Hand-over after the customer visit. The customer rents out vending equipment to malls, offices and event halls, and wants an unattended robotic kiosk for coffee and tea. It grinds beans, brews, adds ice if asked, puts on the lid and hands over the cup. They would take 200 a year.

Units change site several times a year and meet kicks, spills, prying and careless cleaning. Worn or scratched parts must be replaceable at the depot.

**Sites**
- Indoors, with a 230 V socket on a 13 A cord and no water or drain. Draw: 2,250 W at most.
- Water comes in the customer's 19 L bottles, 270 mm across and 480 mm high.
- The goods lift allows 1,200 mm wide, 1,000 mm deep and 2,300 mm high, with handles and the cord's bend included.
- Empty mass: 350 kg at most.
- Refilling is from the front only.

**Drinks**
- The customer's 12 oz paper cup: rim 90 mm, base 60 mm, height 112 mm. Flat lid, 93 mm across. Cup, ice and drink weigh up to 0.7 kg.
- Coffee brewed at 9 bar, from 9 to 15 g of grounds. Tea must not taste of coffee.
- A hot drink within two minutes.
- 80 drinks between refills.

**Users**
- They order on a 32-inch upright touchscreen, the customer's format for advertising. They pay by card or code and can have a receipt.
- The cup stands 650 to 900 mm above the floor, so that a seated person can reach it.
- The pick-up door must not hurt a hand, and nobody may reach moving machinery through it.
- Staff must be able to open the kiosk when the power is off.
- Safety to IEC 60335-2-75.

**Price**
They expect about €14,000 ex works. That leaves little for tooling. Processes and suppliers are open.

## Design

**What the brief asks of the structure**

Three loads matter. Brewing is the largest: on a 50 mm bore, a pump bypass at 12 bar gives 1,963 mm² × 1.2 MPa = 2,360 N. The cup weighs only 7 N, but pressing on its lid may take 100 N. The open service door, estimated at 55 kg, hangs up to 600 mm in front of the front feet. The other 244 kg or so sits about 270 mm behind them, so the kiosk stands with a factor of 2.0. But 30 kg leaning on the door's free edge, 1,125 mm out, would tip it once the bottles are empty, so a wheel stands under the door, 980 mm out and 5 mm above the floor. Even 100 kg on that edge loads it with only 81 kg, and it is rated for 100. The door's 1.5 mm rim, which the wheel's pad is welded to, isn't shown to bear that load: 795 N acts 26.5 mm behind the door frame, and would bend the 90 mm of rim at the pad to about 620 MPa, over twice the sheet's yield. A gusset from the pad to the frame must be added, and then tested. Two M6 nuts in the back take a wall strap.

**Heavy water below, gravity above**

Bottles 480 mm high fix the lowest storey. The deck lies at 665 mm, and three bottles, the condensing unit and the waste containers stand below that level. The cup travels between this deck and a bridge at 1,060 mm. The bridge carries every station, so cups, lids, ice and drinks simply fall. Water and electrical units hang behind a bulkhead, 640 mm from the front.

A tube frame with cladding would need about 14.6 m of 40 × 40 × 3 mm tube, or 50 kg. My mass estimates run from 299 to 333 kg, so a frame could break the 350 kg limit. The 1.5 mm steel skin therefore carries the load itself. Plate gussets bridge its rolled lower corners, and posts stiffen its door opening.

**Moving one cup among the stations**

The stations span 380 mm across and 300 mm in depth. A small six-axis arm could reach them, but it would take a third or more of the price. A turntable needs all stations on one circle, and a second mechanism to lift the cup to the lids. Three linear axes do it with stock rails and steppers: 650 mm across, 300 mm deep and 150 mm up.

The 20-tooth pulleys of 3 mm pitch have a 9.55 mm radius.

- **X:** 1.2 N m gives 126 N at standstill, and I count on 80 N. About 6 kg at 3 m/s² needs 18 N.
- **Y:** 0.55 N m gives 58 N, and I count on 40 N. About 3 kg needs 9 N.
- **Z:** 100 N on a 4 mm lead needs 64 mN m, or 0.16 N m at 40% efficiency, from a 0.55 N m motor.

Lid pressing acts 99 mm from the lead screw, so it puts 100 N × 99 mm = 10 N m on the lift's rail block. There is no brake. A 1 kg lift pushes back with only 6 mN m, which friction and the motor's detent should hold; this is to be tested.

The cup hangs by its rim in an aluminium fork. In the bay the fork sinks and leaves the cup standing. The cup then comes out through an 80 mm gap, with about 1.2 mm to spare on each side.

**One cup, one lid, every time**

Five tubes on a turret hold the cups. Three acetal cams, linked by a ring gear, drop the lowest cup while a blade holds the next. Suction cups would be simpler but depend on clean, dry rims. The same cams drop the lids, so one piece serves six places. A full turret needs about 0.4 N m to start in 0.1 s, and some 0.6 N m more for the cups that slide on the table; its gearmotor gives 3 N m. The cam motors, 0.5 and 1 N m, must prove themselves on damp cups.

**Holding brew pressure without holding torque**

A screw press would keep 2,360 N on its thread through every brew. A crank at dead centre holds it with almost no torque. Two links share the force, 1,180 N each. Even if all of it passed through the 30 mm² left beside a link's eye, the stress would be only 39 MPa. The chamber's 8 mm pins are loaded harder: 1,180 N × 13.5 mm bends them to 317 MPa, so they are hardened stainless.

Doses vary, so the head is sprung and gives 9 mm; the crank always completes its turn. Tamping needs at most 147 N × 45 mm = 6.6 N m. The 1.8 N m gearmotor gives 11.9 N m through 6.6 to 1. At the bottom the piston lifts the cake out, and a wiper sweeps it into the grounds chute. Tea has an identical brewer of its own.

**A door that the public may lean on**

The pick-up leaf drops 210 mm behind the front, so nothing swings at the user. A crank and slotted lever drive it. When shut, the crank is 5 degrees from dead centre, and pushing on the leaf hardly turns it. At mid-stroke 1.2 N m gives about 18 N at the leaf. The force rises near both ends, so a light curtain guards the opening. A 10 mm finger stops the leaf 15 mm short of shut, where it moves 47 mm per radian of the crank, and feels 1.2 N m / 47 mm = 25 N. A shield on the Y carriage closes the back of the bay, and two bolts keep the carriage there, one against each horizontal axis.

The service door has three hooks behind a steel guard. A solenoid lifts them, or a key when the power is off. Its front is three separate panels on studs and nuts, so a scratched one can be changed alone.

**Materials and processes for 200 a year**

A €40,000 mould would add €200 to each unit of the first year, so there are no moulds of our own.

- **Casing:** laser-cut steel, bent or rolled, welded and powder coated; the louvred rear cover is punched.
- **Wet areas:** 304 stainless; deck, bridge and shelf are 2 mm. Sheet this thin holds under three turns of an M4 or M5 thread, so it gets clinch nuts.
- **Handler:** aluminium; bed, beam and carriage are flat plates cut by laser, and the blocks between them are milled.
- **Cams and ring gears:** turned acetal, which runs without grease near cups.

Grinder, canisters, mixers, ice maker, boiler, pumps, screen and payment units are bought.

**One socket for everything**

All loads together draw 1,800 + 250 + 200 + 80 + 48 + 350 + 100 = 2,828 W. The controller therefore stops the heater while the grinder runs, and pulses it otherwise. A 30 mA breaker cuts the mains if current leaks to earth. The door switch or the stop button cuts the drives.

Leads to the handler's carriages run in two energy chains, and a clipped loop crosses the door hinge. A splash wall separates the electrics from the water group. Hoses run from the bottles through filter, lamp and air-break tank to the boiler, and overflows lead to the waste tank.

**Building and servicing it**

The welded cabinet gets its floor tray, condensing unit and deck first. The handler and the complete bridge are built on the bench and slid in from the front. Canisters and grinder follow; water units and electronics go in from behind. The dressed door is hung next, the rear cover closes the back, and the side walls' cover sheets go on last. Thumb screws hold the brewers and canisters.

**Check against the brief**

- **Size:** met. 1,066 × 889 × 2,050 mm over hinges, screw heads, handles and the cord's bend, against 1,200 × 1,000 × 2,300 mm in the goods lift.
- **Mass:** to be settled by weighing the first unit. The estimates are 299 to 333 kg, of which the side walls' cover sheets, 2.3 m² of 1 mm steel, are 18 kg. That leaves as little as 17 kg in hand.
- **Power:** 2,250 W depends on the controller; to be tested.
- **Bottles, no drain:** met. The bottles pass between the tray's rim and the deck's lip with 18 mm to spare, and waste water collects in an 18 L tank. That is room for 225 mL from each of 80 drinks; what each leaves is to be measured.
- **Cup and 0.7 kg:** met, 7 N against 100 N of lift. Whether the lid also seats over the fork's gap, where nothing backs the rim, is to be tested.
- **9 bar, 9 to 15 g:** links and pins are sized for 12 bar, and the head's 9 mm takes up the range of doses; brewing and sealing are to be tested.
- **Separate tea:** met up to the shared hot-water supply, with its own brewer and nozzle. Both brewers vent through one port of the valve block, so tasting must show that no coffee gets back.
- **Two minutes:** to be tested. Heating 0.35 L by 74 K takes 74 s at the 1,472 W that the other loads leave while the grinder is still, and the boiler keeps 0.6 L hot.
- **80 drinks:** met for stores, with 100 lids as the limit and 57 L of water. Ice output is to be tested.
- **Front refilling:** met, but awkwardly. Two bottles stand behind the waste containers, and the bean hopper has 83 mm above it and no shutter in its neck, so it is filled in place with a flat scoop. Cups go in as short stacks, because only 214 mm is free above their tubes.
- **Pick-up height:** met, 760 mm, between 650 and 900 mm.
- **Hand safety and IEC 60335-2-75:** not met, and to be tested once changed. The shield's 16 mm slot for the lift is the weak spot. Bolts hold X and Y while the leaf is open, but only the controller keeps the lift's motor still. A switch on the leaf must cut all three axes. Its place has to be worked out, and so has a supply for the axes apart from that of the leaf's own motor, which must still be able to shut the leaf. The leaf's 25 N leaves out the run-on of its motor, so the blow on a finger must be measured.
- **Opening without power:** met, by key. Half a turn lifts the hooks 14.7 mm, and 12 mm frees them.
- **Screen, payment and receipt:** met, with a 32-inch upright touchscreen, card and code readers and a 58 mm printer.
- **Replaceable parts:** met for the front panels, the side walls' cover sheets and bolted modules; a bent cabinet wall is a welding job. Moves would scratch bare side walls, which are welded in, so each wears a 1 mm sheet on eight screws. It comes off without touching the hinges. The rolled corners above and below it and the door's rim stay bare, and scratches there can only be painted over. That falls short of the brief: these parts need screwed-on covers too, unless the customer accepts painting and welding at the depot, which has still to be asked.
- **Moves, kicks, spills, prying and careless cleaning:** to be tested. Security screws hold the hinges, the rear cover and the side walls' sheets. The one castor only props the open door, so a low pallet truck must lift the kiosk by its floor, 85 mm up.
- **Price:** not costed; bought modules and working hours must be priced against the €14,000 before release. The belt-driven axes, bought modules and mould-free sheet metal serve it.

**Still to be changed**

The model that follows doesn't have the gusset over the door's wheel, the leaf's switch or the separate supply that it is to cut. All three must be worked out before release, and so must covers for the rolled corners and the door's rim, unless the customer accepts painting and welding.

design.py (build123d, millimetres) builds the pieces and their assembly, and ends with product, the parts list, where each made piece names the folder of its shop programs. Its other words: bodies: what moves as one, the first standing still; joins: how the copies of a body hold; joints: a tree, each at 0 in the pose drawn; stops: copies that meet at the end of a range; loops: pins that close a linkage; couples: gears, screws, belts and cables; followers: pushed along until they touch; springs: their two ends; cables: drawn only; order: each copy with the way it comes from, and how far; show: about six seconds of the product at work; along: threaded on before the wire is fixed; yearly: how many are made in a year; spec: the ratings, loads, sizes and flows of such a product; drives: what moves each axis; tools: tool points with their payload; unit: two parts of one bought reducer or screw. Part 1 of 7:

FILE: design.py
"""Robotic coffee and tea kiosk: cabinet, service door, XYZ cup handler, cup and lid droppers, brewers, water group and electrics."""

from math import atan2, cos, degrees, dist, hypot, pi, radians, sin, sqrt, tan

from build123d import *


UP, DOWN, LEFT, RIGHT, FORE, AFT = (0, 0, 1), (0, 0, -1), (-1, 0, 0), (1, 0, 0), (0, -1, 0), (0, 1, 0)
BOTH, SIDES = (-1, 1), ("left", "right")
CLEAR = {3: 3.4, 4: 4.5, 5: 5.5, 6: 6.6, 8: 9}  # ISO 273 clearance holes
CLINCH = {3: 4.2, 4: 5.4, 5: 6.4, 6: 8.7}  # holes for clinch nuts
PITCH = {3: 0.5, 4: 0.7, 5: 0.8, 6: 1, 8: 1.25, 16: 2}
THIN, SKIN, SHEET, THICK, PLATE = 1, 1.5, 2, 4, 6  # sheet gauges
EDGE_BREAK = 0.3  # on the casing's cut edges that a hand meets, before coating

# Cabinet
WIDTH, DEPTH, SOLE, TOP, CORNER = 1050, 800, 85, 1900, 100
FLAT, INSIDE, MIDDLE = WIDTH / 2 - CORNER, WIDTH / 2 - SKIN, (SOLE + TOP) / 2
DOOR_DEPTH, DOOR_GAP, LIP = 60, 3, 25
FRONT, BACK = DOOR_DEPTH + DOOR_GAP, DEPTH - SKIN
FOOT_D, FOOT_X, FOOT_YS = 70, 380, (130, 700)
RAIL_W, RAIL_H, RAIL_WALL, BOSS_D = 60, 40, 2.5, 30  # base rails
TRAY_Z = SOLE + SKIN + RAIL_H
TRAY_HALF, TRAY_YS, TRAY_RIM, TRAY_TOP = 480, (95, 790), 15, TRAY_Z + THIN
GUSSET_YS = (FOOT_YS[0] - RAIL_W / 2 - PLATE, FOOT_YS[1] + RAIL_W / 2)
TRAY_SCREWS = [(s * 187, y) for s in BOTH for y in FOOT_YS]
POST_W, STILE_W, POST_D, POST_WALL, POST_L = 20, 25, 40, 3, TOP - SOLE - 2 * CORNER
POST_Y, STILE_Y = FRONT + POST_D / 2, DOOR_DEPTH - POST_D / 2
DECK, BRIDGE, SHELF = 665, 1060, 1400  # top faces
BAY_FRONT, BULKHEAD, BAY_HALF = 110, 640, 500
BULKHEAD_ZS, REAR = (640, 1720), BULKHEAD + SHEET
LEDGE_Y, LEDGE_L, LEDGE_W, LEDGE_X, LEDGE_HOLES = 370, 504, 45, 489, (-220, -110, 110, 220)
DECK_SCREWS = [(s * LEDGE_X, LEDGE_Y + LEDGE_HOLES[k]) for s in BOTH for k in (0, 2)]
LIP_SCREW_XS, LIP_SCREW_UP = (-230, 230), 15  # deck and bridge to bulkhead
COVER_W, COVER_H, COVER_Z, COVER_LAP = 920, 1140, 1230, 20  # rear cover
COVER_SCREWS = [(s * (COVER_W / 2 - 10), k * (COVER_H / 2 - 10)) for s in BOTH for k in (-1, 0, 1)]
SIDE_COVER_YS, SIDE_COVER_ZS = (FRONT + 3, DEPTH - 3), (SOLE + CORNER + 3, TOP - CORNER - 3)  # on the flat of the side walls
SIDE_COVER_REAR, SIDE_COVER_ROWS = DEPTH - 20, (200, 730, 1260, 1785)  # its front screws go into the door posts
LOUVRE, LOUVRE_PITCH, LOUVRE_ROWS, LOUVRE_BANKS = (80, 12, 5), 30, 6, [(x, z) for x in (-250, 250) for z in (-420, 60)]
FAN_AT, FAN_HOLES, GRILLE_SLOT, GRILLE_PITCH, GRILLE_ROWS = (0, 400), 105, (40, 6), 10, 9  # 120 mm fan
VENT_AT, VENT_SLOT, VENT_PITCH, VENT_ROWS = (345, 270), (100, 8), (110, 20), 11  # condenser air, out here and in on the other side
MAINS_Z, GLAND_X, SWITCH_X, FUSE_XS = 600, -430, -375, (-330, -295)
INLET_X, INLET_BOX, INLET_EAR, INLET_OUTLET = -340, (230, 90, 70), 130, 30  # the box over the inlet's terminals
EXHAUST_AT, EXHAUST_ROWS = (180, 1440), 3  # where the steam leaves
ANCHORS = [(s * FOOT_X, 1850) for s in BOTH]  # M6, for the installer's wall strap
SIGN_W, SIGN_H, SIGN_R, SIGN_Y, SIGN_T = 870, 150, 65, FRONT, THIN
SIGN_FOOT_X, SIGN_FOOT, SIGN_BOLT_YS = 380, (40, 3), (150, 700)

# Service door and its front
SEAMS, SEAM_GAP = (667, 1057), 1.5
FACE = SKIN + SHEET  # back of the door frame
SCREEN, SCREEN_AT, SCREEN_R = (395, 700), (0, 1448), 14
PICKUP, SILL, PICKUP_R = (140, 205), 760, 14
HATCH, HATCH_X, HATCH_Z, HATCH_R = (195, 130), 320, 880, 14
HANDLE_L, HANDLE_H, HANDLE_OUT, HANDLE_Z = 85, 28, 14, 809
HANDLE_SECTION = [(0, 0), (0, HANDLE_H), (-HANDLE_OUT, HANDLE_H), (-HANDLE_OUT, HANDLE_H - 8), (-4, HANDLE_H - 8), (-4, 6), (4 - HANDLE_OUT, 6), (4 - HANDLE_OUT, 0)]
RIGHT_X, POSTER, POSTER_Z, POSTER_R = 358, (170, 525), 1436, 12
SPEAKER_D, SPEAKER_Z, SPEAKERS = 48, 1761, 64
DOTS = [(RIGHT_X + s * 70, 1130) for s in BOTH]
LEFT_X, LABEL, LABEL_Z = -368, (163, 78), 1437
BEZEL, BEZEL_Z, PAPER_SLOT = (115, 63), 1348, (70, 4)
READER, READER_Z = (110, 85), 1175
BEAN, BEAN_WEB, BEANS = (90, 64), 4, [(-398, 1710, 108), (-354, 1640, 62), (-390, 1560, 128)]
BEAN_PANE, BEAN_PANE_AT = (160, 290), (-378, 1635)
PANEL_STUDS = [[(s * x, z) for x, z in half for s in BOTH] for half in (
    [(475, 170), (475, 635), (260, 648)], [(475, 700), (475, 1025), (260, 695), (150, 785), (150, 1030)], [(475, 1090), (475, 1450), (475, 1815), (260, 1085)])]
RIB_ZS, RIB_D, RIB_LIP, RIB_HALF, RIB_TONGUE, RIB_NOTCH = (475, 756, 1002), 52, 20, 483, 16, (220, 28)  # across the back of the door frame
STUD_BASE, WASHER = (20, 1.2), (28, 1.5)  # bonding studs of the panels and their washers
SCREEN_STUDS = [(s * 228, SCREEN_AT[1] + k * 300) for s in BOTH for k in BOTH]
SCREEN_HOLE = CLEAR[5]  # in the screen's ears: wide on the M4 studs, so that the glass can be centred in its opening
EAR = 80  # half the stud pitch of the readers, printer and speakers
UNIT_STUDS = [(x + s * EAR, z) for x, z in ((LEFT_X, READER_Z), (LEFT_X, BEZEL_Z), (LEFT_X, LABEL_Z), (RIGHT_X, SPEAKER_Z)) for s in BOTH]
HINGE_X, HINGE_Y, HINGE_ZS, HINGE_HOLES, DOOR_SWING = -WIDTH / 2 - 7, DOOR_DEPTH + DOOR_GAP / 2, (330, 990, 1650), 50, 110
HINGE_SCREW_ZS = [z + s * HINGE_HOLES / 2 for z in HINGE_ZS for s in BOTH]
LOCK_X, LOCK_ZS, LOCK_GUIDE_ZS, LOCK_LIFT, LOCK_T = INSIDE - STILE_W, (450, 980, 1480), (600, 1350), 15, 3
SOLENOID_Z, PLUNGER_Z, INTERLOCK_Z, BUMPER_ZS = 1620, 1545, 1730, (215, 1690)
GUARD_ZS, GUARD_FOOT, GUARD_LEG, KICKER_Z, STOP_Z, STOP_EAR = (240, 1660), 19, 16, 1100, 1290, 36
KEY_Z, KEY_D, KEY_SQUARE, KEY_CAM_D, KEY_CAM_X = 404, 19, 7, 56, LOCK_X - 4.5  # black, in the door's edge
KEY_PIN_Z = KEY_Z + (KEY_CAM_D - LOCK_LIFT) / 2 + 3.3
KICKER_STROKE, HOOKS_FREE = (-1, 6), 12  # the plunger's pin, from where the shut door holds it; what frees the hooks
STAY_PIVOT, STAY_PIN, STAY_W, STAY_T, STAY_SLOT, STAY_PAD, STAY_NOTCH = (-232, 30), (-200, 130), 24, 3, 8.4, (60, 40), (-330, -190)
STAY_Z, STAY_SHIM = TOP - SKIN - PLATE, 0.5  # shoulder of the stay's pins, and the washer under it
FLAP_T, FLAP_GAP, FLAP_PIVOT, FLAP_SWING = 4, 1.5, (12, 925), 75
FLAP_HALF = HATCH[0] / 2 - FLAP_GAP
LUG_W, LUG_FOOT, LUG_ARM, LUG_HALF, FLAP_STOP_R = 11, (-30, 10), 52, 6, 45  # from the pivot
HATCH_BOX, HATCH_BOX_D, HATCH_STUD_X = (200, 142), 100, 120
HANDLE_SCREWS = [(s * 30, HANDLE_Z + HANDLE_H - 4) for s in BOTH]
CASTOR_AT, CASTOR_PLATE, CASTOR_HOLE, CASTOR_D, CASTOR_W, CASTOR_GAP = (380, 30), (90, 50, 3), 35, 60, 22, 5  # keeps the kiosk from tipping over its open door
CASTOR_SCREWS = [(CASTOR_AT[0] + s * CASTOR_HOLE, CASTOR_AT[1]) for s in BOTH]

# Pick-up door: crank, slotted lever and a leaf that drops
LEAF_W, LEAF_ZS, LEAF_T, LEAF_TRAVEL, LEAF_Y = 164, (720, 970), 4, 210, FACE + 0.5
GUIDE_X, GUIDE_W, GUIDE_T, GUIDE_REBATE, GUIDE_ZS = 76, 25, 10, (6.5, 5), (495, 985)
GUIDE_STUD_X, GUIDE_STUD_ZS = 92, (540, 790, 940)
BAY_W, BAY_H, BAY_REAR, CURTAIN_Y, CURTAIN_T, CURTAIN_HOLES, CURTAIN_BEAMS = 146, 208, 168, 40, 13, 160, (-60, -20, 20, 60)
LEAF_PIN_Z, SHOE, SHOE_HOLES = 730, (44, 16), 30
LEVER_AT, LEVER_T, LEVER_W = (-230, LEAF_PIN_Z - LEAF_TRAVEL / 2), 3, 26
LEVER_Y = LEAF_Y + LEAF_T + PLATE  # shoulder of the lever's pins
LEVER_ANGLE, LEVER_L = degrees(atan2(LEAF_TRAVEL / 2, -LEVER_AT[0])), hypot(LEVER_AT[0], LEAF_TRAVEL / 2)
DOOR_CRANK_R, DOOR_CRANK_OFF, DOOR_CRANK_T, DOOR_MOTOR_Y = 45, 108, 8, 38.5  # shut, the crank is 5 degrees off dead centre and locks
DOOR_CRANK_AT = (LEVER_AT[0] + DOOR_CRANK_OFF, LEVER_AT[1])
DOOR_PIN_ALONG = DOOR_CRANK_OFF * cos(radians(LEVER_ANGLE)) + sqrt(DOOR_CRANK_R ** 2 - (DOOR_CRANK_OFF * sin(radians(LEVER_ANGLE))) ** 2)
DOOR_PIN_AT = (LEVER_AT[0] + DOOR_PIN_ALONG * cos(radians(LEVER_ANGLE)), LEVER_AT[1] + DOOR_PIN_ALONG * sin(radians(LEVER_ANGLE)))
DOOR_CRANK_ANGLE = degrees(atan2(DOOR_PIN_AT[1] - DOOR_CRANK_AT[1], DOOR_PIN_AT[0] - DOOR_CRANK_AT[0]))
DRIVE_HAT, DRIVE_STUD_Z = (40, 160), 96
LEAF_SENSORS = [(LEVER_AT[0] + 45, LEVER_AT[1] + s * 48) for s in BOTH]
LEAF_SENSOR_UP = 2 * WASHER[1]  # two washers bring each sensor close to the lever

# Cup handler
X_TRAVEL, Y_TRAVEL, Z_TRAVEL = 650, 300, 150
CUP_Y, CUP_Y_MAX, LIFT = 375, 400, 40  # where the cup stands at rest
CUP_RIM, CUP_BASE, CUP_H, RIM_H = 90, 60, 112, 3  # 12 oz cup; the cups nest 5 apart or more
LID_D, LID_SKIRT, LID_CROWN, LID_PITCH = 93, 3.5, 83, 6  # its flat lid, which stacks on its crown
LID_H = LID_PITCH - RIM_H
GUIDE_H, BLOCK_H, BLOCK_L, BLOCK_HOLES, BLOCK_THREAD, RAIL_PITCH = 10, 16, 59, 25, 4, 40  # MGN15H
RAIL_SCREWS = {X_TRAVEL: 8, Y_TRAVEL: 5, Z_TRAVEL: 3}  # in every second hole
BED_XS, BED_YS, BED_TOP = (-365, 480), (195, 580), DECK + PLATE
BED_WINDOW, BED_SCREWS = (-300, 420, 270, 470), [(x, y) for x in (-335, 455) for y in (255, 470)]
X_RAIL_YS, X_BELT_Y, X_MOTOR_X, X_IDLER_X = (220, 500), 545, 445, -341
ASIDE, REACH = 60, 120  # Y rail beside, and Z rail behind, the cup
RISER_H, RISER_W, RISER_D = 30.5, 40, 36
BEAM_XS, BEAM_YS, BEAM_Z = (26, 162), (138, 630), BED_TOP + BLOCK_H + RISER_H
BEAM_TOP = BEAM_Z + PLATE
Y_BELT_X, Y_MOTOR_Y, Y_IDLER_Y, Y_BLOCK = 97, 605, 152, 105
Y_RAIL_Y = CUP_Y_MAX - Y_TRAVEL / 2 + Y_BLOCK
PULLEY_D, BELT_T, BELT_W, BELT_UP, TENSION = 18.3, 1.3, 9, 2, 4  # 20 teeth of 3 mm pitch
BELT_OFF, CLAMP_OFF, IDLER_H = (PULLEY_D + BELT_T) / 2, 5.5, 15
X_CLAMP_SCREWS = [(ASIDE + s * BLOCK_HOLES / 2, X_BELT_Y - BELT_OFF - CLAMP_OFF) for s in BOTH]
Y_CLAMP_SCREWS = [(Y_BELT_X - BELT_OFF - CLAMP_OFF, Y_BLOCK + s * BLOCK_HOLES / 2) for s in BOTH]
NEMA17, NEMA23 = (42, 48, 31, 22, 5, 3, 24), (57, 56, 47.14, 38.1, 6.35, 4, 20.6)  # flange, length, hole square, pilot, shaft, screw, shaft length
NEMA23_FLANGE, NEMA23_HOLE = 5, 5.2  # its holes are plain
HUB_UP, HUB_DOWN = (12.5, 18.5), (-3.7, 0.5)  # of the Y and the X pulley, over the plate
CARRIAGE_XS, CARRIAGE_YS, CARRIAGE_Z = (-60, 154), (72, 135), BEAM_TOP + BLOCK_H
COLUMN_Z, COLUMN, COLUMN_SCREW_X = CARRIAGE_Z + PLATE, (35, 10, 245), 11
COLUMN_SCREWS = [(s * COLUMN_SCREW_X, REACH + COLUMN[1] / 2) for s in BOTH]
CAP_Z, CAP_T, CAP_XS = COLUMN_Z + COLUMN[2], 8, (-50, 22)
Z_RAIL_Z, SCREW_AT, SCREW_LEAD = 867, (-35, 93), 4
LIFT_Z = Z_RAIL_Z - Z_TRAVEL / 2 + LIFT
BRACKET_XS, BRACKET_T, BRACKET_H, NUT_HOLES = (-48, 17), 21.5, 34, 16
CELL, CELL_REAR, CELL_FRONT = (12, 60, 12), (88, 98), (52, 62)  # load cell and its holes
FORK_Z, FORK_T, FORK_D, FORK_BORE, FORK_GAP, FORK_TAIL = LIFT_Z + BRACKET_H / 2 + CELL[2], 10, 108, 86.6, 80, (20, 68)
FORK_LIP = (89.6, 2.5)  # carries the cup's rim, and leaves room for the lid's skirt
CUP_Z = FORK_Z + FORK_T + FORK_LIP[1] + RIM_H - CUP_H
SHIELD_W, SHIELD_WING, SHIELD_SCREW_XS = 136, 45, (-8, 12)
BUFFER_D = 12
X_SENSOR, Y_SENSOR, Z_SENSOR_Z = (-262, 259), (36, 525), 790
SENSOR_EYE, FLAG_M, FLAG_DEPTH, FLAG_EDGE = 15, 8, 16, 10  # from a sensor's screw to its face; the screw whose head is the home flag of X and of Y
X_FLAG, Y_FLAG = (0, X_SENSOR[1] - SENSOR_EYE - X_RAIL_YS[0]), (Y_SENSOR[0], Y_SENSOR[1] - SENSOR_EYE - CUP_Y_MAX)  # under the riser and under the carriage
CLIP_D, CLIP_REACH = 20, 19  # cable clips
CHAIN, CHAIN_WALL, CHAIN_R, CHAIN_END = (36, 14), 2, 48, (8, 28)  # energy chains; where an end link begins and ends, from its screw
TROUGH_XS, TROUGH_W, TROUGH_Z, TROUGH_LEGS, TROUGH_SCREWS = (-250, 130), 43, 754, (18, 45), [(x, 787) for x in (-220, 100)]
X_CHAIN_Y, X_CHAIN_FROM, Y_CHAIN_X = 618, 115, 142
MAST_W, MAST_YS, MAST_TOP = 36, (556, 594, 636), TROUGH_Z + 2 * CHAIN_R
MAST_SCREWS = [(Y_CHAIN_X + s * 10, MAST_YS[0] + 12) for s in BOTH]
CLIP_POST_L = BEAM_TOP + 2 * CHAIN_R - COLUMN_Z
BOLT_AT, BOLT_D, BOLT_UP, BOLT_THROW, BOLT_SCREWS = (37, 185), 6, 13.5, 9, 20  # locks the Y carriage in the pick-up bay
BOLT_CATCH = (BOLT_AT[0], BOLT_AT[1] - CUP_Y_MAX + Y_TRAVEL)  # its plain hole in the carriage
X_BOLT_AT = (ASIDE, X_RAIL_YS[0] + 37)  # a second one, under the bed, locks the riser
POST_CLIP, STILE_CLIP = (POST_Y - 7, 1720), (STILE_Y + 10, 1540)  # the ends of the door's loop
DRIP_XS, DRIP_YS, DRIP_H, DRAIN = (-215, 240), (295, 455), 18, (40, 340)
CHUTE_XS, CHUTE_YS, CHUTE_SCREW_X = (-475, -400), (160, 420), -386
CHUTE_SCREWS = [(CHUTE_SCREW_X, y) for y in (CHUTE_YS[0] + 30, CHUTE_YS[1] - 30)]

# Gearmotors and gears
MOTOR_D, MOTOR_PILOT, MOTOR_HOLES, SHAFT_D, SHAFT_L, SHAFT_FLAT = 36, 22, 28, 8, 20, 3  # 36 mm planetary gearmotor
MOTOR_L, TURRET_MOTOR_L, AUGER_MOTOR_L, MOTOR_WAY = 108, 116, 94, 52  # three stages and encoder; four stages; no encoder; the hole that lets one through
D_BORE = (SHAFT_D + 0.05, SHAFT_FLAT + 0.02)  # one broach for every hub
MODULE, PINION_TEETH, WHEEL_TEETH, PINION_W, BACKLASH = 1, 20, 108, 7, 0.1
CENTRES = MODULE * (PINION_TEETH + WHEEL_TEETH) / 2

# Cup turret and release
TURRET, TUBE_R, TUBES, TUBE_D, TUBE_WALL, TUBE_L = (330, 280), 110, 5, 100, 2.5, 480
TABLE, TABLE_R, LOBE_R, DISC_T, DISC_UP, HUB_HOLES = 1170, 165, 95, 8, 11, 44
TABLE_POSTS, POST_BAR = [(150, a) for a in (45, 135, 225, 315)], 16
HOUSING_D, HOUSING_H, HOUSING_FLOOR, HOUSING_HOLES = 56, 22, 4, 46
HUB_D, HUB_ACCESS = 60, 10  # the hub's flange, and the holes in it that pass the housing's screws
DROP = (TURRET[0] - TUBE_R, TURRET[1])
DROP_D, RING_SKIRT, RING_FLOOR, RING_FLOOR_R = 94, 100, 1143, 84
TABLE_DROP_D, RING_H = 97, TABLE - THICK - RING_FLOOR  # wider than a tube's bore, so that no rim hangs on it
CAM_ANGLES, RELEASE_ANGLE, SPACER_D, SPACER_R, SPACER_ANGLES = (60, 180, 300), 120, 8, 68, (0, 150, 240)
CAM_SHANK = (D_BORE[0] + 0.03, D_BORE[1] + 0.01)  # pressed into its pinion
CAM_D, CAM_CUT, CAM_PIN, CAM_LEDGE, CAM_BLADE = 41.5, 17, 6, (7.3, 12), (16, 16.5, RING_H - 0.6)  # heights over the ring floor
CAM_WEDGE, CAM_NECK, CAM_COLLAR = 8, 33.6, 15
CAM_MARK, CAM_MARK_DEPTH = (0, -13.5), 8.5  # a screw head, flush under the ledge, stands over the sensor when the cam is at rest
CAM_SENSOR_R, CAM_SENSOR_ANGLE = 33, CAM_ANGLES[2] + 90  # from the third cam to the screw of its sensor, and the way that the sensor points, toward the cam
TURRET_SENSOR, TURRET_MARK_R, SENSOR_H = (173, 155), 156, 7  # the first by radius and angle

# Lid dropper, press plate, nozzles and ice chute
# A drink goes from the nozzles to the right only, so that no rail passes under them; the lane to the pick-up bay stays free.
LID_AT, LID_PLATE_R, LID_COVER_T, LID_BORE, LID_SOCKET = (-125, 225), 76, 8, 95, 5
LID_TEETH, LID_HUB, LID_SET_Z = 40, (16, 22), 16.5
LID_CENTRES = MODULE * (LID_TEETH + WHEEL_TEETH) / 2
LIDS, LID_TUBE_Z, LID_TUBE_L, LID_SLOT = 100, RING_H + LID_COVER_T - LID_SOCKET, 620, (24, 15)  # heights over the guide
WEIGHT_ZS, WEIGHT_PEG_Z = (CAM_LEDGE[1] + LID_PITCH, RING_H + 0.5, 52), LID_TUBE_Z + LID_SLOT[1] + 3
LID_STAY_R, LID_STAY_GAP, LID_STAY_SCREWS = 62, 40, [(-236, LID_AT[1] + s * 16) for s in BOTH]
LID_CHUTE_D, LID_CHUTE_Z = LID_BORE + 2 * SKIN, 978  # the cup's rim rises into it
PRESS_AT, PRESS_D, PRESS_Z = (130, LID_AT[1]), 100, 980
NOZZLE_AT, NOZZLE_D, NOZZLE_FLANGE, NOZZLE_RING, NOZZLE_HOLES, NOZZLE_WAYS = (-160, 380), 42, 68, 26, 57, 5
TAIL_THREAD, TAIL_H = 12, 22  # M8 hose tails
DRAIN_D, DRAIN_L = 16, 40
ICE_DROP, ICE_TUBE, ICE_TUBE_ZS, ICE_AT = (178, CUP_Y_MAX), 44, (1030, 1330), (364, 542)
ICE_SCREWS = [(ICE_AT[0] + s * 95, ICE_AT[1] + k * 70) for s in BOTH for k in BOTH]
ICE_SPOUT, GATE_ALONG, GATE_LIFT, ICE_DRAIN = (-85, -55, 385), 50, 38, (-80, 40, 325)  # on the ice head

# Brewers: u runs along the leaning chamber from the crank, v across it
BREWER_X, BREWER_YS, BREWER_UP, LEAN = -305, (200, 380), 80, 40
CRANK_R, LINK_L, LINK_T, CRANK_T, CRANK_END, CRANK_FLAT, CRANKSHAFT_D = 45, 130, 3, 6, 10, 4, 12
EYE_D = 10  # for 8 x 10 plain bushes
PIN_U = sqrt(LINK_L ** 2 - CRANK_R ** 2)
CHAMBER, CHAMBER_US, CHAMBER_FLOOR, BORE, GUIDE_PIN_U = (62, 74), (-8, 49), 7, 50, 28  # from the link pin
BREW_TEETH, BREW_MESH = 132, 30  # the motor stands this many teeth from the crank, outside its sweep
BREW_CENTRES, BREW_MOTOR_ANGLE = MODULE * (PINION_TEETH + BREW_TEETH) / 2, -360 * BREW_MESH / BREW_TEETH
SIDE_IN = CHAMBER[1] / 2 + 0.3
SIDE_OUT = SIDE_IN + THICK
CRANK_IN = SIDE_OUT + 1.2
LINK_IN = CRANK_IN + CRANK_T + 0.5
PISTON_T, STEM_D, STEM_L, ELBOW_H, PROUD = 10, 10, 80, 16, 1
HEAD_U, HEAD_T, HEAD_GIVE, HEAD_BAR, HEAD_POCKET = 203, 24, 9, (44, 32), 24  # the cake is 11 to 20 thick, 9 to 15 g
EJECT, WIPE_U = CHAMBER_US[1] - CHAMBER_FLOOR - PISTON_T + PROUD, LINK_L - CRANK_R + CHAMBER_US[1] + PROUD
STOP_D, PIN_SEAT, SPRING_SEAT, CRANK_SENSOR = 12, 9, 2, (62, 190)  # the last by radius and angle
CRANK_SENSOR_UP = 18  # a spacer holds the sensor outside the link, where the crank pin's head passes under its face
STOP_U = WIPE_U - PISTON_T - STEM_L - SPRING_SEAT - ELBOW_H - STOP_D / 2
SPRING_D, SPRING_WIRE, SPRING_COILS, SPRING_FREE = 22, 2, 11, 94  # 43 N as fitted, 95 N at the end of the stroke
SPRING_FITTED = STEM_L - CHAMBER_FLOOR + CHAMBER_US[0] + SPRING_SEAT
HEAD_WIRE, HEAD_COILS, HEAD_FREE, HEAD_FITTED = 2.5, 5, 40, HEAD_GIVE + HEAD_POCKET  # tamps with 65 to 147 N
HEAD_BAR_U, HEAD_SCREW_V = HEAD_U + HEAD_T + HEAD_GIVE + HEAD_BAR[1] / 2, 14
WIPER, WIPER_V, WIPER_STROKE, WIPER_TAB_V, WIPER_SCREWS, ACTUATOR_L = (20, 60, 8), 34, 70, 44, 26, 120
WIPER_U = WIPE_U + 0.5 + WIPER[0] / 2
PAN_FROM, PAN_L, PAN_SLOPE, PAN_RIM = (2, -22), 118, 27, 10  # leads what runs off the chamber into the chute
BREWER_FOOT_XS, BREWER_FOOT_W, BREWER_SCREW_XS, BREWER_SCREW_OUT = (-70, 30, 77), 36, (-55, 10), 24  # the front plate ends short of the motor
DOSE_X = BREWER_X - 101
GRINDER_X, GRINDER_HOLES, GRINDER_UP, GRINDER_H, STAND_YS, STAND_LEG_X = -315, 104, 100, 75, (128, 278), -218
BREWER_SCREWS = [(BREWER_X + x, y + s * (SIDE_OUT + BREWER_SCREW_OUT)) for y in BREWER_YS for s in BOTH for x in BREWER_SCREW_XS]
STAND_SCREWS = [(STAND_LEG_X + 13, y) for y in (STAND_YS[0] + 14, STAND_YS[1] - 14)]
STAND_LEDGE_SCREWS, SHELF_LEDGE_SCREWS = [[(-LEDGE_X, LEDGE_Y + y) for y in ys] for ys in (LEDGE_HOLES[:2], LEDGE_HOLES[2:])]

# Canisters and mixers
APRON, APRON_XS, SHELF_LEFT = 420, (-215, 140), -500
CANISTER_XS, AUGER_Z, SPOUT_Y, CANISTER_TAB = [-185 + 70 * k for k in range(5)], SHELF + 25, 380, (23, 431)
CANISTER_H, CANISTER_FRONT, DOG_FLATS = 305, 330, 11  # low enough to be filled in place
AUGER_XS = [DOSE_X, *CANISTER_XS]
MIXER_XS, MIXER_Z, MIXER_HOLES, MIXER_INLET, MIXER_VENT, VENT_D = (-150, -10, 95), 1240, 60, 92, 135, 16
SHELF_SCREW_XS, SHELF_FOOT_Y, SHELF_LIP_Z = (-150, 60), APRON + 16, SHELF - 16

# Rear bay: each unit's middle on the bulkhead, and half the pitch of its two screws
WATER_UNITS = {"Valve block": (72, 1310, 100), "Boiler": (90, 1115, 68), "Pump": (70, 860, 45), "Flowmeter": (215, 930, 30), "Feed pump": (250, 735, 50),
               "Filter": (380, 1030, 45), "Water lamp": (290, 1150, 32), "Buffer tank": (320, 1560, 92),
               "Float tank": (385, 1345, 45), "Extractor": (200, EXHAUST_AT[1], 56)}  # the float keeps the ice maker's water at 1365, 35 under the top of its evaporator
EXTRACTOR_XS = (-22, 0, 22)  # its inlets
OVERFLOW_D = 12  # the air-break tank's overflow hose is wider than its feed
E_TRAY_AT, E_TRAY, E_TRAY_UP = (-240, 1030), (330, 680), 14
E_TRAY_SCREWS = [(s * (E_TRAY[0] / 2 + 14), k * 300) for s in BOTH for k in BOTH]
E_FACE = REAR + E_TRAY_UP
SPLASH_D, SPLASH_X, SPLASH_WAYS = 150, E_TRAY[0] / 2 + LIP, [(108, z) for z in (-200, -45, 185)]  # the tray's wall against the water group, and its grommets
BOARD, BOARD_T, STANDOFF_L, BOARD_INSET = (220, 140), 2, 10, 5
BOARDS = {"Motion board": (0, 55), "Relay board": (0, 235)}  # middle on the tray
BOARD_HOLES = [(s * (BOARD[0] / 2 - BOARD_INSET), k * (BOARD[1] / 2 - BOARD_INSET)) for s in (-1, 0, 1) for k in (-1, 0, 1)]
INPUTS = ("x home", "y home", "z home", "turret mark", "cam mark", "flowmeter", "door open", "door shut", "curtain", "probe", "tank level", "waste level", "coffee mark", "tea mark",
          "lid mark", "ice level")
OUTPUTS = (*[f"auger {k}" for k in range(6, 0, -1)], "fan", "feed pump", "water lamp", "air lamp", "whipper 1", "whipper 2", "whipper 3", "lock", "extractor", "ice gate", "bolt", "x bolt")
MAINS_ROW, MAINS_SOCKET_H = -46, 12
PLUGS = {
    "Motion board": {**{name: (u, 55) for name, u in zip(("turret", "release", "lid", "link", "door", "coffee", "tea"), (-84, -58, -32, 0, 32, 58, 84))},
                     **{name: (u, -55) for name, u in zip(("x", "y", "z", "load cell", "computer", "supply"), (-80, -52, -24, 22, 48, 80))},
                     **dict(zip(INPUTS, [(u, v) for u in (-98, 98) for v in (-39, -26, -13, 13, 26, 39)] + [(-60, 8), (-40, 8), (-75, 19), (68, 18)])),
                     "coffee wiper": (-6, -55), "tea wiper": (6, -55)},
    "Relay board": {**{name: (11 * k - 88, 55) for k, name in enumerate(OUTPUTS)}, "valves": (-98, 25), "link": (98, 18), "supply": (98, 40),
                    **{name: (u, MAINS_ROW) for name, u in zip(("condenser", "ice head", "pump", "grinder", "boiler", "mains"), (-80, -52, -24, 24, 52, 80))}},
}  # keyed sockets, on each board
POWER_UNITS = {"Motor supply": (0, -85, 116), "Screen supply": (85, -275, 56), "Contactor": (-25, -275, 30), "Mains filter": (-110, -275, 33), "Terminal strip": (0, -200, 85),
               "Breaker": (128, -188, 25)}
AIR_LAMP_Z, AIR_LAMP_EAR = 1030, 120
EARTH_AT, DOOR_EARTH_AT, COVER_EARTH_AT, TRAY_EARTH_AT = (-250, MAINS_Z), (-260, 1520), (100, -500), (-145, -200)
LOCK_WASHER_T, LUG_T, LUG_REACH = 0.5, 0.8, 16  # on the earth studs
PLAIN_WASHERS = {3: (3.2, 7, 0.5), 4: (4.3, 9, 0.8)}  # ISO 7089: bore, outside, thickness
GROMMETS, GROMMET_D = [(160, 790), (-10, 1215), (200, 1230), (-465, 1150), (45, 1215), (175, 1030), (215, 1310)], 40
DECK_GROMMET, APRON_GROMMET = (-420, 560), (110, 1130)
CONDENSER_AT = (VENT_AT[0], 635)
CONDENSER_SCREWS = [(CONDENSER_AT[0] + s * 110, CONDENSER_AT[1] - 135) for s in BOTH]
BOTTLES, BIN_AT, WASTE_AT = [(-330, 640), (-45, 640), (325, 265)], (-385, 295), (0, 290)


def level(z):
    return Plane.XY.offset(z)


def wall(y):
    """The plane at y, with x to the right and z up; its normal points to the front."""
    return Plane.XZ.offset(-y)


def flank(x):
    return Plane.YZ.offset(x)


def facing(at, way, x=None):
    """A place whose z points that way."""
    return Plane(origin=at, z_dir=way, x_dir=x or (AFT if abs(way[0]) > 0.9 or way[0] and not way[1] else RIGHT)).location


def polar(r, angle, at=(0, 0)):
    return at[0] + r * cos(radians(angle)), at[1] + r * sin(radians(angle))


def square(pitch, at=(0, 0)):
    return [(at[0] + s * pitch / 2, at[1] + k * pitch / 2) for s in BOTH for k in BOTH]


def pair(half, at=(0, 0), angle=0):
    return [polar(s * half, angle, at) for s in BOTH]


def moved(points, by):
    return [(x + by[0], y + by[1]) for x, y in points]


def lean(u, v=0):
    """x and z, from the crank, of a place in a brewer."""
    return polar(v, LEAN, polar(u, 90 + LEAN))


def rail_holes(travel):
    count = RAIL_SCREWS[travel]
    return [k * RAIL_PITCH for k in range(1 - count, count, 2)]


def buffers(travel):
    return [s * (travel + BLOCK_L + BUFFER_D) / 2 for s in BOTH]


def door_studs():
    """Where the door frame's clinch studs stand, and what each nut clamps."""
    return {"screen": (SCREEN_STUDS, SHEET + PLAIN_WASHERS[4][2]), "door units": (UNIT_STUDS, SHEET), "hatch boxes": ([p for s in BOTH for p in pair(HATCH_STUD_X, (s * HATCH_X, HATCH_Z))], SKIN),
            "door drive": (pair(DRIVE_STUD_Z, DOOR_CRANK_AT, 90), SHEET), "leaf sensors": (LEAF_SENSORS, LEAF_SENSOR_UP + SENSOR_H), "guides": (pair(GUIDE_STUD_X, (0, GUIDE_STUD_ZS[0])), GUIDE_T),
            "bay": ([p for z in GUIDE_STUD_ZS[1:] for p in pair(GUIDE_STUD_X, (0, z))], GUIDE_T + SKIN), "door earth": ([DOOR_EARTH_AT], LOCK_WASHER_T + LUG_T)}


def flap_stop():
    """y and z of the pin that the lug's arm meets when the flap is open."""
    return polar(FLAP_STOP_R, -FLAP_SWING, polar(LUG_HALF + 3, -90 - FLAP_SWING, FLAP_PIVOT))


def stay_line(swing):
    """Length and direction from the stay's pivot to its pin, with the door so far open."""
    arm = (STAY_PIVOT[0] - HINGE_X, STAY_PIVOT[1] - HINGE_Y)
    x, y = polar(hypot(*arm), degrees(atan2(arm[1], arm[0])) - swing, (HINGE_X, HINGE_Y))
    return dist((x, y), STAY_PIN), degrees(atan2(STAY_PIN[1] - y, STAY_PIN[0] - x))


def pierce(points, d):
    """Round holes in the sketch at hand."""
    with Locations(*points):
        Circle(d / 2, mode=Mode.SUBTRACT)


def patch(size, at=(0, 0), r=0, mode=Mode.ADD):
    """A rectangle, with round corners if r is given, in the sketch at hand."""
    with Locations(at):
        RectangleRounded(*size, r, mode=mode) if r else Rectangle(*size, mode=mode)


def span(x0, x1, y0, y1, r=0, mode=Mode.ADD):
    patch((x1 - x0, y1 - y0), ((x0 + x1) / 2, (y0 + y1) / 2), r, mode)


def window(size, at=(0, 0), r=0):
    patch(size, at, r, Mode.SUBTRACT)


def slots(points, travel, d, angle=0):
    with Locations(*points):
        SlotCenterToCenter(travel, d, rotation=angle, mode=Mode.SUBTRACT)


def block(xs, ys, zs, mode=Mode.ADD):
    """A box between these limits, in the part at hand."""
    with Locations([(sum(xs) / 2, sum(ys) / 2, sum(zs) / 2)]):
        Box(xs[1] - xs[0], ys[1] - ys[0], zs[1] - zs[0], mode=mode)


def rod(at, way, d, length, mode=Mode.ADD):
    with Locations(facing(at, way)):
        Cylinder(d / 2, length, align=(Align.CENTER, Align.CENTER, Align.MIN), mode=mode)


def drill(points, way, d, depth, blind=False):
    """Holes from these points in the part at hand; a blind one ends in the drill's point."""
    with Locations(*[facing(at, way) for at in points]):
        Cylinder(d / 2, depth, align=(Align.CENTER, Align.CENTER, Align.MIN), mode=Mode.SUBTRACT)
        if blind:
            core = d - PITCH[d] if blind == "tapped" else d
            with Locations((0, 0, depth)):
                Cone(core / 2, 0, 0.3 * core, align=(Align.CENTER, Align.CENTER, Align.MIN), mode=Mode.SUBTRACT)


def countersink(points, way, m, depth, threaded=False):
    """Holes for ISO 10642 screws."""
    with Locations(*[facing(at, tuple(-Vector(way))) for at in points]):
        CounterSinkHole((m if threaded else CLEAR[m]) / 2, 1.12 * m + 0.05, depth, 90)


def break_edges(face):
    """Breaks the cut edges of this face of the sheet at hand, all but those of the holes that a fitting covers."""
    chamfer([edge for edge in face.edges() if not edge.is_closed or edge.radius > 10], EDGE_BREAK)


def deburred(blank, ways=(FORE, AFT)):
    """A rolled or bent blank, with the long edges broken on the ends that look these ways."""
    with BuildPart() as part:
        add(blank)
        ends = [part.faces().sort_by(Axis((0, 0, 0), way))[-1] for way in ways]
        chamfer([edge for end in ends for edge in end.edges() if edge.length > SHEET], EDGE_BREAK)
    return part.part


def folded(path, t, r=None):
    """Section of bent sheet: one face follows the path, the metal lies to its left, bends have inside radius r."""
    r, outer = r or t, [Vector(p) for p in path]
    normals = [(b - a).normalized().rotate(Axis.Z, 90) for a, b in zip(outer, outer[1:])]
    inner = [p + (a + b) * (t / (1 + a.dot(b))) for p, a, b in zip(outer, [normals[0], *normals], [*normals, normals[-1]])]
    with BuildSketch() as section:
        Polygon(*map(tuple, inner[::-1]), *map(tuple, outer), align=None)
        for p, q, a, b in zip(outer[1:], inner[1:], normals, normals[1:]):
            for corner, radius in zip((p, q), (r + t, r) if a.cross(b).Z > 0 else (r, r + t)):
                fillet(section.vertices().sort_by_distance(corner)[0], radius)
    return section.sketch


def half_section(*points):
    """Half the section of a turned piece, from (diameter, z) points."""
    with BuildSketch(Plane.XZ) as section:
        Polygon(*[(d / 2, z) for d, z in points], align=None)
    return section.sketch


def d_shape(d, flat):
    """A shaft's section with one flat, toward +x."""
    with BuildSketch() as section:
        Circle(d / 2)
        span(flat, d, -d, d, mode=Mode.SUBTRACT)
    return section.sketch


def toothed(teeth):
    """Outline of a 20 degree involute wheel with a tooth on +x."""
    pitch = MODULE * teeth / 2
    base, root, tip = pitch * cos(radians(20)), pitch - 1.25 * MODULE, pitch + MODULE

    def half(r):
        roll = sqrt(max(r * r / base ** 2 - 1, 0))
        return degrees((pi * MODULE - 2 * BACKLASH) / 4 / pitch + tan(radians(20)) - radians(20) - roll + atan2(roll, 1))

    edges, start = [], max(base, root)
    for k in range(teeth):
        a = 360 * k / teeth
        for s in BOTH:
            edges.append(Edge.make_three_point_arc(*[polar(r, a + s * half(r)) for r in (start, pitch, tip)]))
            if start > root:
                edges.append(Edge.make_line(polar(root, a + s * half(start)), polar(start, a + s * half(start))))
        edges.append(Edge.make_line(polar(tip, a - half(tip)), polar(tip, a + half(tip))))
        edges.append(Edge.make_line(polar(root, a + half(start)), polar(root, a + 360 / teeth - half(start))))
    return Face(Wire(edges))


CAM_SPOTS, SPACERS = [polar(CENTRES, a) for a in CAM_ANGLES], [polar(SPACER_R, a) for a in SPACER_ANGLES]  # in the cup ring and the lid ring
CAM_SENSOR = polar(-CAM_SENSOR_R, CAM_SENSOR_ANGLE, CAM_SPOTS[2])


# Cabinet

def shell_section(side, start):
    """The cabinet's outline, one sheet thick, on one side from x = start outward."""
    with BuildSketch() as section:
        patch((WIDTH, TOP - SOLE), r=CORNER)
        window((WIDTH - 2 * SKIN, TOP - SOLE - 2 * SKIN), r=CORNER - SKIN)
        patch((WIDTH, 2 * TOP), (side * (start + WIDTH / 2), 0), mode=Mode.INTERSECT)
    return section.sketch


def side_blank(side):
    with BuildPart() as part:
        extrude(wall(FRONT) * shell_section(side, FLAT), DEPTH - FRONT, dir=AFT)
        for y, d in ((POST_Y, CLEAR[4]), (SIDE_COVER_REAR, CLINCH[4])):
            drill([(side * WIDTH / 2, y, z - MIDDLE) for z in SIDE_COVER_ROWS], (-side, 0, 0), d, SKIN)
        if side < 0:
            drill([(-WIDTH / 2, POST_Y, z - MIDDLE) for z in HINGE_SCREW_ZS], RIGHT, CLEAR[5], SKIN)
    return part.part


def make_left_side():
    return deburred(side_blank(-1))


def make_right_side():
    return deburred(side_blank(1))


def make_roof():
    with BuildPart() as part:
        extrude(flank(-FLAT) * folded([(DEPTH, 0), (FRONT, 0), (FRONT, -LIP)], SKIN), 2 * FLAT, dir=RIGHT)
        drill([(s * SIGN_FOOT_X, y, 0) for s in BOTH for y in SIGN_BOLT_YS], DOWN, CLEAR[6], SKIN)
        block(STAY_NOTCH, (FRONT, FRONT + SKIN), (-LIP, -PLATE - 0.5), Mode.SUBTRACT)
    return part.part


def floor_blank():
    with BuildPart() as part:
        extrude(flank(-FLAT) * folded([(FRONT, LIP), (FRONT, 0), (DEPTH, 0)], SKIN), 2 * FLAT, dir=RIGHT)
        drill([(s * FOOT_X, y, 0) for s in BOTH for y in FOOT_YS], UP, 18, SKIN)
    return part.part


def make_floor():
    return deburred(floor_blank(), (UP, AFT))


def make_back_panel():
    with BuildPart() as part:
        with BuildSketch(wall(0)):
            patch((2 * INSIDE, TOP - SOLE - 2 * SKIN), (0, MIDDLE), CORNER - SKIN)
            window((COVER_W - 2 * COVER_LAP, COVER_H - 2 * COVER_LAP), (0, COVER_Z), 10)
            pierce(moved(COVER_SCREWS, (0, COVER_Z)), CLINCH[4])
            pierce([(GLAND_X, MAINS_Z)], 16.2)
            pierce([EARTH_AT] + pair(INLET_EAR, (INLET_X, MAINS_Z)), 4)  # for M4 clinch studs
            pierce(ANCHORS, CLINCH[6])
            pierce([(x, MAINS_Z) for x in FUSE_XS], 12.7)
            window((22.2, 30.2), (SWITCH_X, MAINS_Z))  # for a 22 x 30 rocker switch
            with Locations(*pair(VENT_AT[0], (0, VENT_AT[1]))), GridLocations(*VENT_PITCH, 2, VENT_ROWS):
                SlotOverall(*VENT_SLOT, mode=Mode.SUBTRACT)
        extrude(amount=-SKIN)
        break_edges(part.faces().sort_by(Axis.Y)[-1])
    return part.part


def make_inlet_box():
    """Shuts the terminals of cord, switch and fuses off from the bottle bay; the leads leave through its top."""
    (half, high, deep), bend = (INLET_BOX[0] / 2, INLET_BOX[1] / 2, INLET_BOX[2]), 2 * SKIN + 0.5
    with BuildPart() as part:
        extrude(folded([(-INLET_EAR - 10, -SKIN), (-half, -SKIN), (-half, -deep), (half, -deep), (half, -SKIN), (INLET_EAR + 10, -SKIN)], SKIN), high - bend, both=True)
        extrude(flank(0) * folded([(0, high), (-deep, high), (-deep, -high), (0, -high)], SKIN), half - bend, both=True)
        drill([(s * INLET_EAR, 0, 0) for s in BOTH], FORE, CLEAR[4], SKIN)
        drill([(INLET_OUTLET, -deep / 2, high)], DOWN, GROMMET_D, SKIN)
    return part.part


def make_rear_cover():
    """Lies flat here: its louvres stand up and open toward -y."""
    length, width, height = LOUVRE
    with BuildPart() as hood:
        with BuildSketch(wall(-width / 2)):
            Polygon((-length / 2, 0), (length / 2, 0), (length / 2, THIN), (length / 2 - height, height + THIN), (height - length / 2, height + THIN), (-length / 2, THIN), align=None)
        extrude(amount=-width)
        with BuildSketch(flank(0)):
            Polygon((-width / 2, 0), (width / 2, 0), (width / 2, THIN), (-width / 2, height + THIN), align=None)
        extrude(amount=length, both=True, mode=Mode.INTERSECT)
        room = hood.part
        chamfer(hood.faces().sort_by(Axis.Y)[0].edges().sort_by(Axis.Z)[-3:], EDGE_BREAK)  # the lip
    louvres = [(x, y + k * LOUVRE_PITCH) for x, y in LOUVRE_BANKS for k in range(LOUVRE_ROWS)]
    with BuildPart() as part:
        with BuildSketch():
            Rectangle(COVER_W, COVER_H)
            pierce(COVER_SCREWS + square(FAN_HOLES, FAN_AT), CLEAR[4])
            pierce([COVER_EARTH_AT], 4)  # for an M4 clinch stud
            with Locations(FAN_AT), GridLocations(GRILLE_SLOT[0] + 5, GRILLE_PITCH, 2, GRILLE_ROWS):
                SlotOverall(*GRILLE_SLOT, mode=Mode.SUBTRACT)
            with Locations((-EXHAUST_AT[0], EXHAUST_AT[1] - COVER_Z)), GridLocations(0, GRILLE_PITCH, 1, EXHAUST_ROWS):
                SlotOverall(*GRILLE_SLOT, mode=Mode.SUBTRACT)
        extrude(amount=THIN)
        break_edges(part.faces().sort_by(Axis.Z)[-1])
        with Locations(*louvres):
            add(hood.part)
        with Locations(*[(x, y, -THIN) for x, y in louvres]):
            add(room, mode=Mode.SUBTRACT)
    return part.part


def side_cover(side, hinges=()):
    """Takes the scratches of a move in place of the side wall; its notches clear the hinges, so that it comes off alone."""
    with BuildPart() as part:
        with BuildSketch(flank(0)):
            span(*SIDE_COVER_YS, *SIDE_COVER_ZS, r=5)
            for z in hinges:
                span(FRONT - 10, HINGE_Y + 38, z - 42, z + 42, r=3, mode=Mode.SUBTRACT)
            pierce([(y, z) for y in (POST_Y, SIDE_COVER_REAR) for z in SIDE_COVER_ROWS], CLEAR[4])
        extrude(amount=side * THIN)
        break_edges(part.faces().sort_by(Axis.X)[-1 if side > 0 else 0])
    return part.part


def make_left_cover():
    return side_cover(-1, HINGE_ZS)


def make_right_cover():
    return side_cover(1)


def sign_outline(inset):
    with BuildSketch() as outline:
        span(inset - SIGN_W / 2, SIGN_W / 2 - inset, 0, SIGN_H - inset)
        fillet(outline.vertices().group_by(Axis.Y)[-1], SIGN_R - inset)
    return outline.sketch


def hood_blank():
    with BuildPart() as part:
        with BuildSketch(wall(0)):
            add(sign_outline(0))
            add(sign_outline(SIGN_T), mode=Mode.SUBTRACT)
        extrude(amount=SIGN_Y - DEPTH)
    return part.part


def make_sign_hood():
    return deburred(hood_blank())


def make_sign_end():
    with BuildPart() as part:
        extrude(wall(0) * sign_outline(SIGN_T), SIGN_T, dir=AFT)
    return part.part


def make_sign_foot():
    with BuildPart() as part:
        with BuildSketch():
            span(-SIGN_FOOT[0] / 2, SIGN_FOOT[0] / 2, SIGN_Y + SIGN_T, DEPTH - SIGN_T)
            pierce([(0, y) for y in SIGN_BOLT_YS], CLINCH[6])
        extrude(amount=SIGN_FOOT[1])
    return part.part


def make_foot():
    with BuildPart() as part:
        revolve(half_section((0, 0), (FOOT_D - 6, 0), (FOOT_D, 3), (FOOT_D, SOLE - 5), (90, SOLE - 5), (90, SOLE), (16, SOLE), (16, SOLE + 35), (0, SOLE + 35)))
    return part.part


# Service door

def rim_blank(side):
    with BuildPart() as part:
        extrude(wall(SKIN) * shell_section(side, 0), DOOR_DEPTH - SKIN, dir=AFT)
        if side < 0:
            drill([(-WIDTH / 2, STILE_Y, z - MIDDLE) for z in HINGE_SCREW_ZS], RIGHT, CLEAR[5], SKIN)
        else:
            drill([(WIDTH / 2, STILE_Y, KEY_Z - MIDDLE)], LEFT, KEY_D + 0.5, SKIN)
            drill([(x, y, SOLE - MIDDLE) for x, y in CASTOR_SCREWS], UP, CLEAR[6], SKIN)
    return part.part


def make_left_rim():
    return deburred(rim_blank(-1))


def make_right_rim():
    return deburred(rim_blank(1))


def panel_outline(k):
    """The front's outline between two seams: 0 lower, 1 middle, 2 upper."""
    edges = (SOLE - SEAM_GAP, *SEAMS, TOP + SEAM_GAP)
    with BuildSketch() as outline:
        patch((WIDTH, TOP - SOLE), (0, MIDDLE), CORNER)
        span(-WIDTH, WIDTH, edges[k] + SEAM_GAP / 2, edges[k + 1] - SEAM_GAP / 2, mode=Mode.INTERSECT)
    return outline.sketch


def make_lower_panel():
    with BuildPart() as part:
        extrude(wall(0) * panel_outline(0), SKIN, dir=AFT)
        break_edges(part.faces().sort_by(Axis.Y)[0])
    return part.part


def make_middle_panel():
    with BuildPart() as part:
        with BuildSketch(wall(0)):
            add(panel_outline(1))
            window(PICKUP, (0, SILL + PICKUP[1] / 2), PICKUP_R)
            for s in BOTH:
                window(HATCH, (s * HATCH_X, HATCH_Z), HATCH_R)
        extrude(amount=-SKIN)
        break_edges(part.faces().sort_by(Axis.Y)[0])
    return part.part


def bean():
    """Two half beans, with the crease left as a web."""
    length, width = BEAN
    with BuildSketch() as shape:
        with Locations((0, -width / 2)):
            Circle(width)
        with Locations((0, width / 2)):
            Circle(width, mode=Mode.INTERSECT)
        fillet(shape.vertices().filter_by_position(Axis.Y, -1, 1), 0.43 * width)
        SlotArc(Edge.make_three_point_arc((-0.6 * length, -3), (0, 3), (0.6 * length, -3)), BEAN_WEB, mode=Mode.SUBTRACT)
        fillet(shape.vertices().filter_by_position(Axis.Y, -2 * BEAN_WEB, 2 * BEAN_WEB), 1)
    return shape.sketch

def make_upper_panel():
    with BuildPart() as part:
        with BuildSketch(wall(0)):
            add(panel_outline(2))
            window(SCREEN, SCREEN_AT, SCREEN_R)
            window(POSTER, (RIGHT_X, POSTER_Z), POSTER_R)
            window(LABEL, (LEFT_X, LABEL_Z), 3)
            window(READER, (LEFT_X, READER_Z), 6)
            window((PAPER_SLOT[0] + 10, 12), (LEFT_X, BEZEL_Z), 2)
            pierce(pair(SPEAKERS / 2, (RIGHT_X, SPEAKER_Z)), SPEAKER_D)
            pierce(DOTS, CLEAR[5])
            with Locations(*[Location((x, z), angle) for x, z, angle in BEANS]):
                add(bean(), mode=Mode.SUBTRACT)
        extrude(amount=-SKIN)
        break_edges(part.faces().sort_by(Axis.Y)[0])
    return part.part


def make_door_frame():
    """The flat frame behind the panels, which carries every fitting."""
    with BuildPart() as part:
        with BuildSketch(wall(0)):
            patch((2 * INSIDE, TOP - SOLE - 2 * SKIN), (0, MIDDLE), CORNER - SKIN)
            window((SCREEN[0] + 4, SCREEN[1] + 4), SCREEN_AT, SCREEN_R)
            window((POSTER[0] - 24, POSTER[1] - 24), (RIGHT_X, POSTER_Z), POSTER_R)
            window((LABEL[0] - 20, LABEL[1] - 20), (LEFT_X, LABEL_Z), 3)
            window((READER[0] + 2, READER[1] + 2), (LEFT_X, READER_Z), 6)
            window((PAPER_SLOT[0] + 10, 12), (LEFT_X, BEZEL_Z), 2)
            window((BEAN_PANE[0] + 2, BEAN_PANE[1] + 2), BEAN_PANE_AT, 10)
            window((PICKUP[0] + 2, PICKUP[1] + 2), (0, SILL + PICKUP[1] / 2), PICKUP_R)
            pierce(pair(SPEAKERS / 2, (RIGHT_X, SPEAKER_Z)), SPEAKER_D - 6)
            pierce(DOTS, CLEAR[5])
            pierce(sum(PANEL_STUDS, []), STUD_BASE[0] + 1)
            pierce([at for points, _ in door_studs().values() for at in points], 4)  # for M4 clinch studs
            for s in BOTH:
                window((HATCH_BOX[0] + 1, HATCH_BOX[1]), (s * HATCH_X, HATCH_Z), 2)
                window((420, 320), (s * 230, SOLE + 210), 30)  # lightening
            window((280, 140), (300, 560), 30)
            window((170, 140), (-355, 560), 30)
            window((300, 50), (0, 1848), 20)
        extrude(amount=-SHEET)
    return part.part


def make_door_rib():
    """Stands on the frame from rim to rim. Its tongues pass under the stiles, and the leaf runs through its notch."""
    with BuildPart() as part:
        extrude(flank(0) * folded([(RIB_D, -RIB_LIP), (RIB_D, 0), (0, 0)], SHEET), RIB_HALF, both=True)
        block((-INSIDE, INSIDE), (0, RIB_TONGUE), (-SHEET, 0))
        with BuildSketch():
            patch((RIB_NOTCH[0], 2 * RIB_NOTCH[1]), r=5)
        extrude(amount=-SHEET, mode=Mode.SUBTRACT)
    return part.part


def inlay(size, r):
    with BuildPart() as part:
        with BuildSketch(wall(0)):
            patch(size, r=r)
        extrude(amount=SHEET)
    return part.part


def make_graphic_panel():
    return inlay((POSTER[0] - 1, POSTER[1] - 1), POSTER_R)


def make_label_plate():
    return inlay((LABEL[0] - 1, LABEL[1] - 1), 3)


def make_bean_window():
    return inlay(BEAN_PANE, 10)


def make_printer_bezel():
    with BuildPart() as part:
        with BuildSketch(wall(0)):
            patch(BEZEL, r=12)
            SlotOverall(*PAPER_SLOT, mode=Mode.SUBTRACT)
        extrude(amount=SHEET)
    return part.part


def make_speaker_grille():
    with BuildPart() as part:
        with BuildSketch(wall(0)):
            Circle(SPEAKER_D / 2 - 0.3)
            pierce([(0, 0)] + [polar(6 * ring, 60 * k / ring) for ring in (1, 2, 3) for k in range(6 * ring)], 3)
        extrude(amount=SKIN)
    return part.part


def make_hatch_flap():
    with BuildPart() as part:
        with BuildSketch(wall(0)):
            patch((2 * FLAP_HALF, HATCH[1] - 2 * FLAP_GAP), r=HATCH_R - FLAP_GAP)
            pierce(moved(HANDLE_SCREWS, (0, -HATCH_Z)), CLEAR[3])
        extrude(amount=-FLAP_T)
    return part.part


def make_hatch_handle():
    with BuildPart() as part:
        with BuildSketch(flank(0)):
            Polygon(*HANDLE_SECTION, align=None)
        extrude(amount=HANDLE_L / 2, both=True)
        drill([(x, 0, z - HANDLE_Z) for x, z in HANDLE_SCREWS], FORE, 3, 9, "tapped")
    return part.part
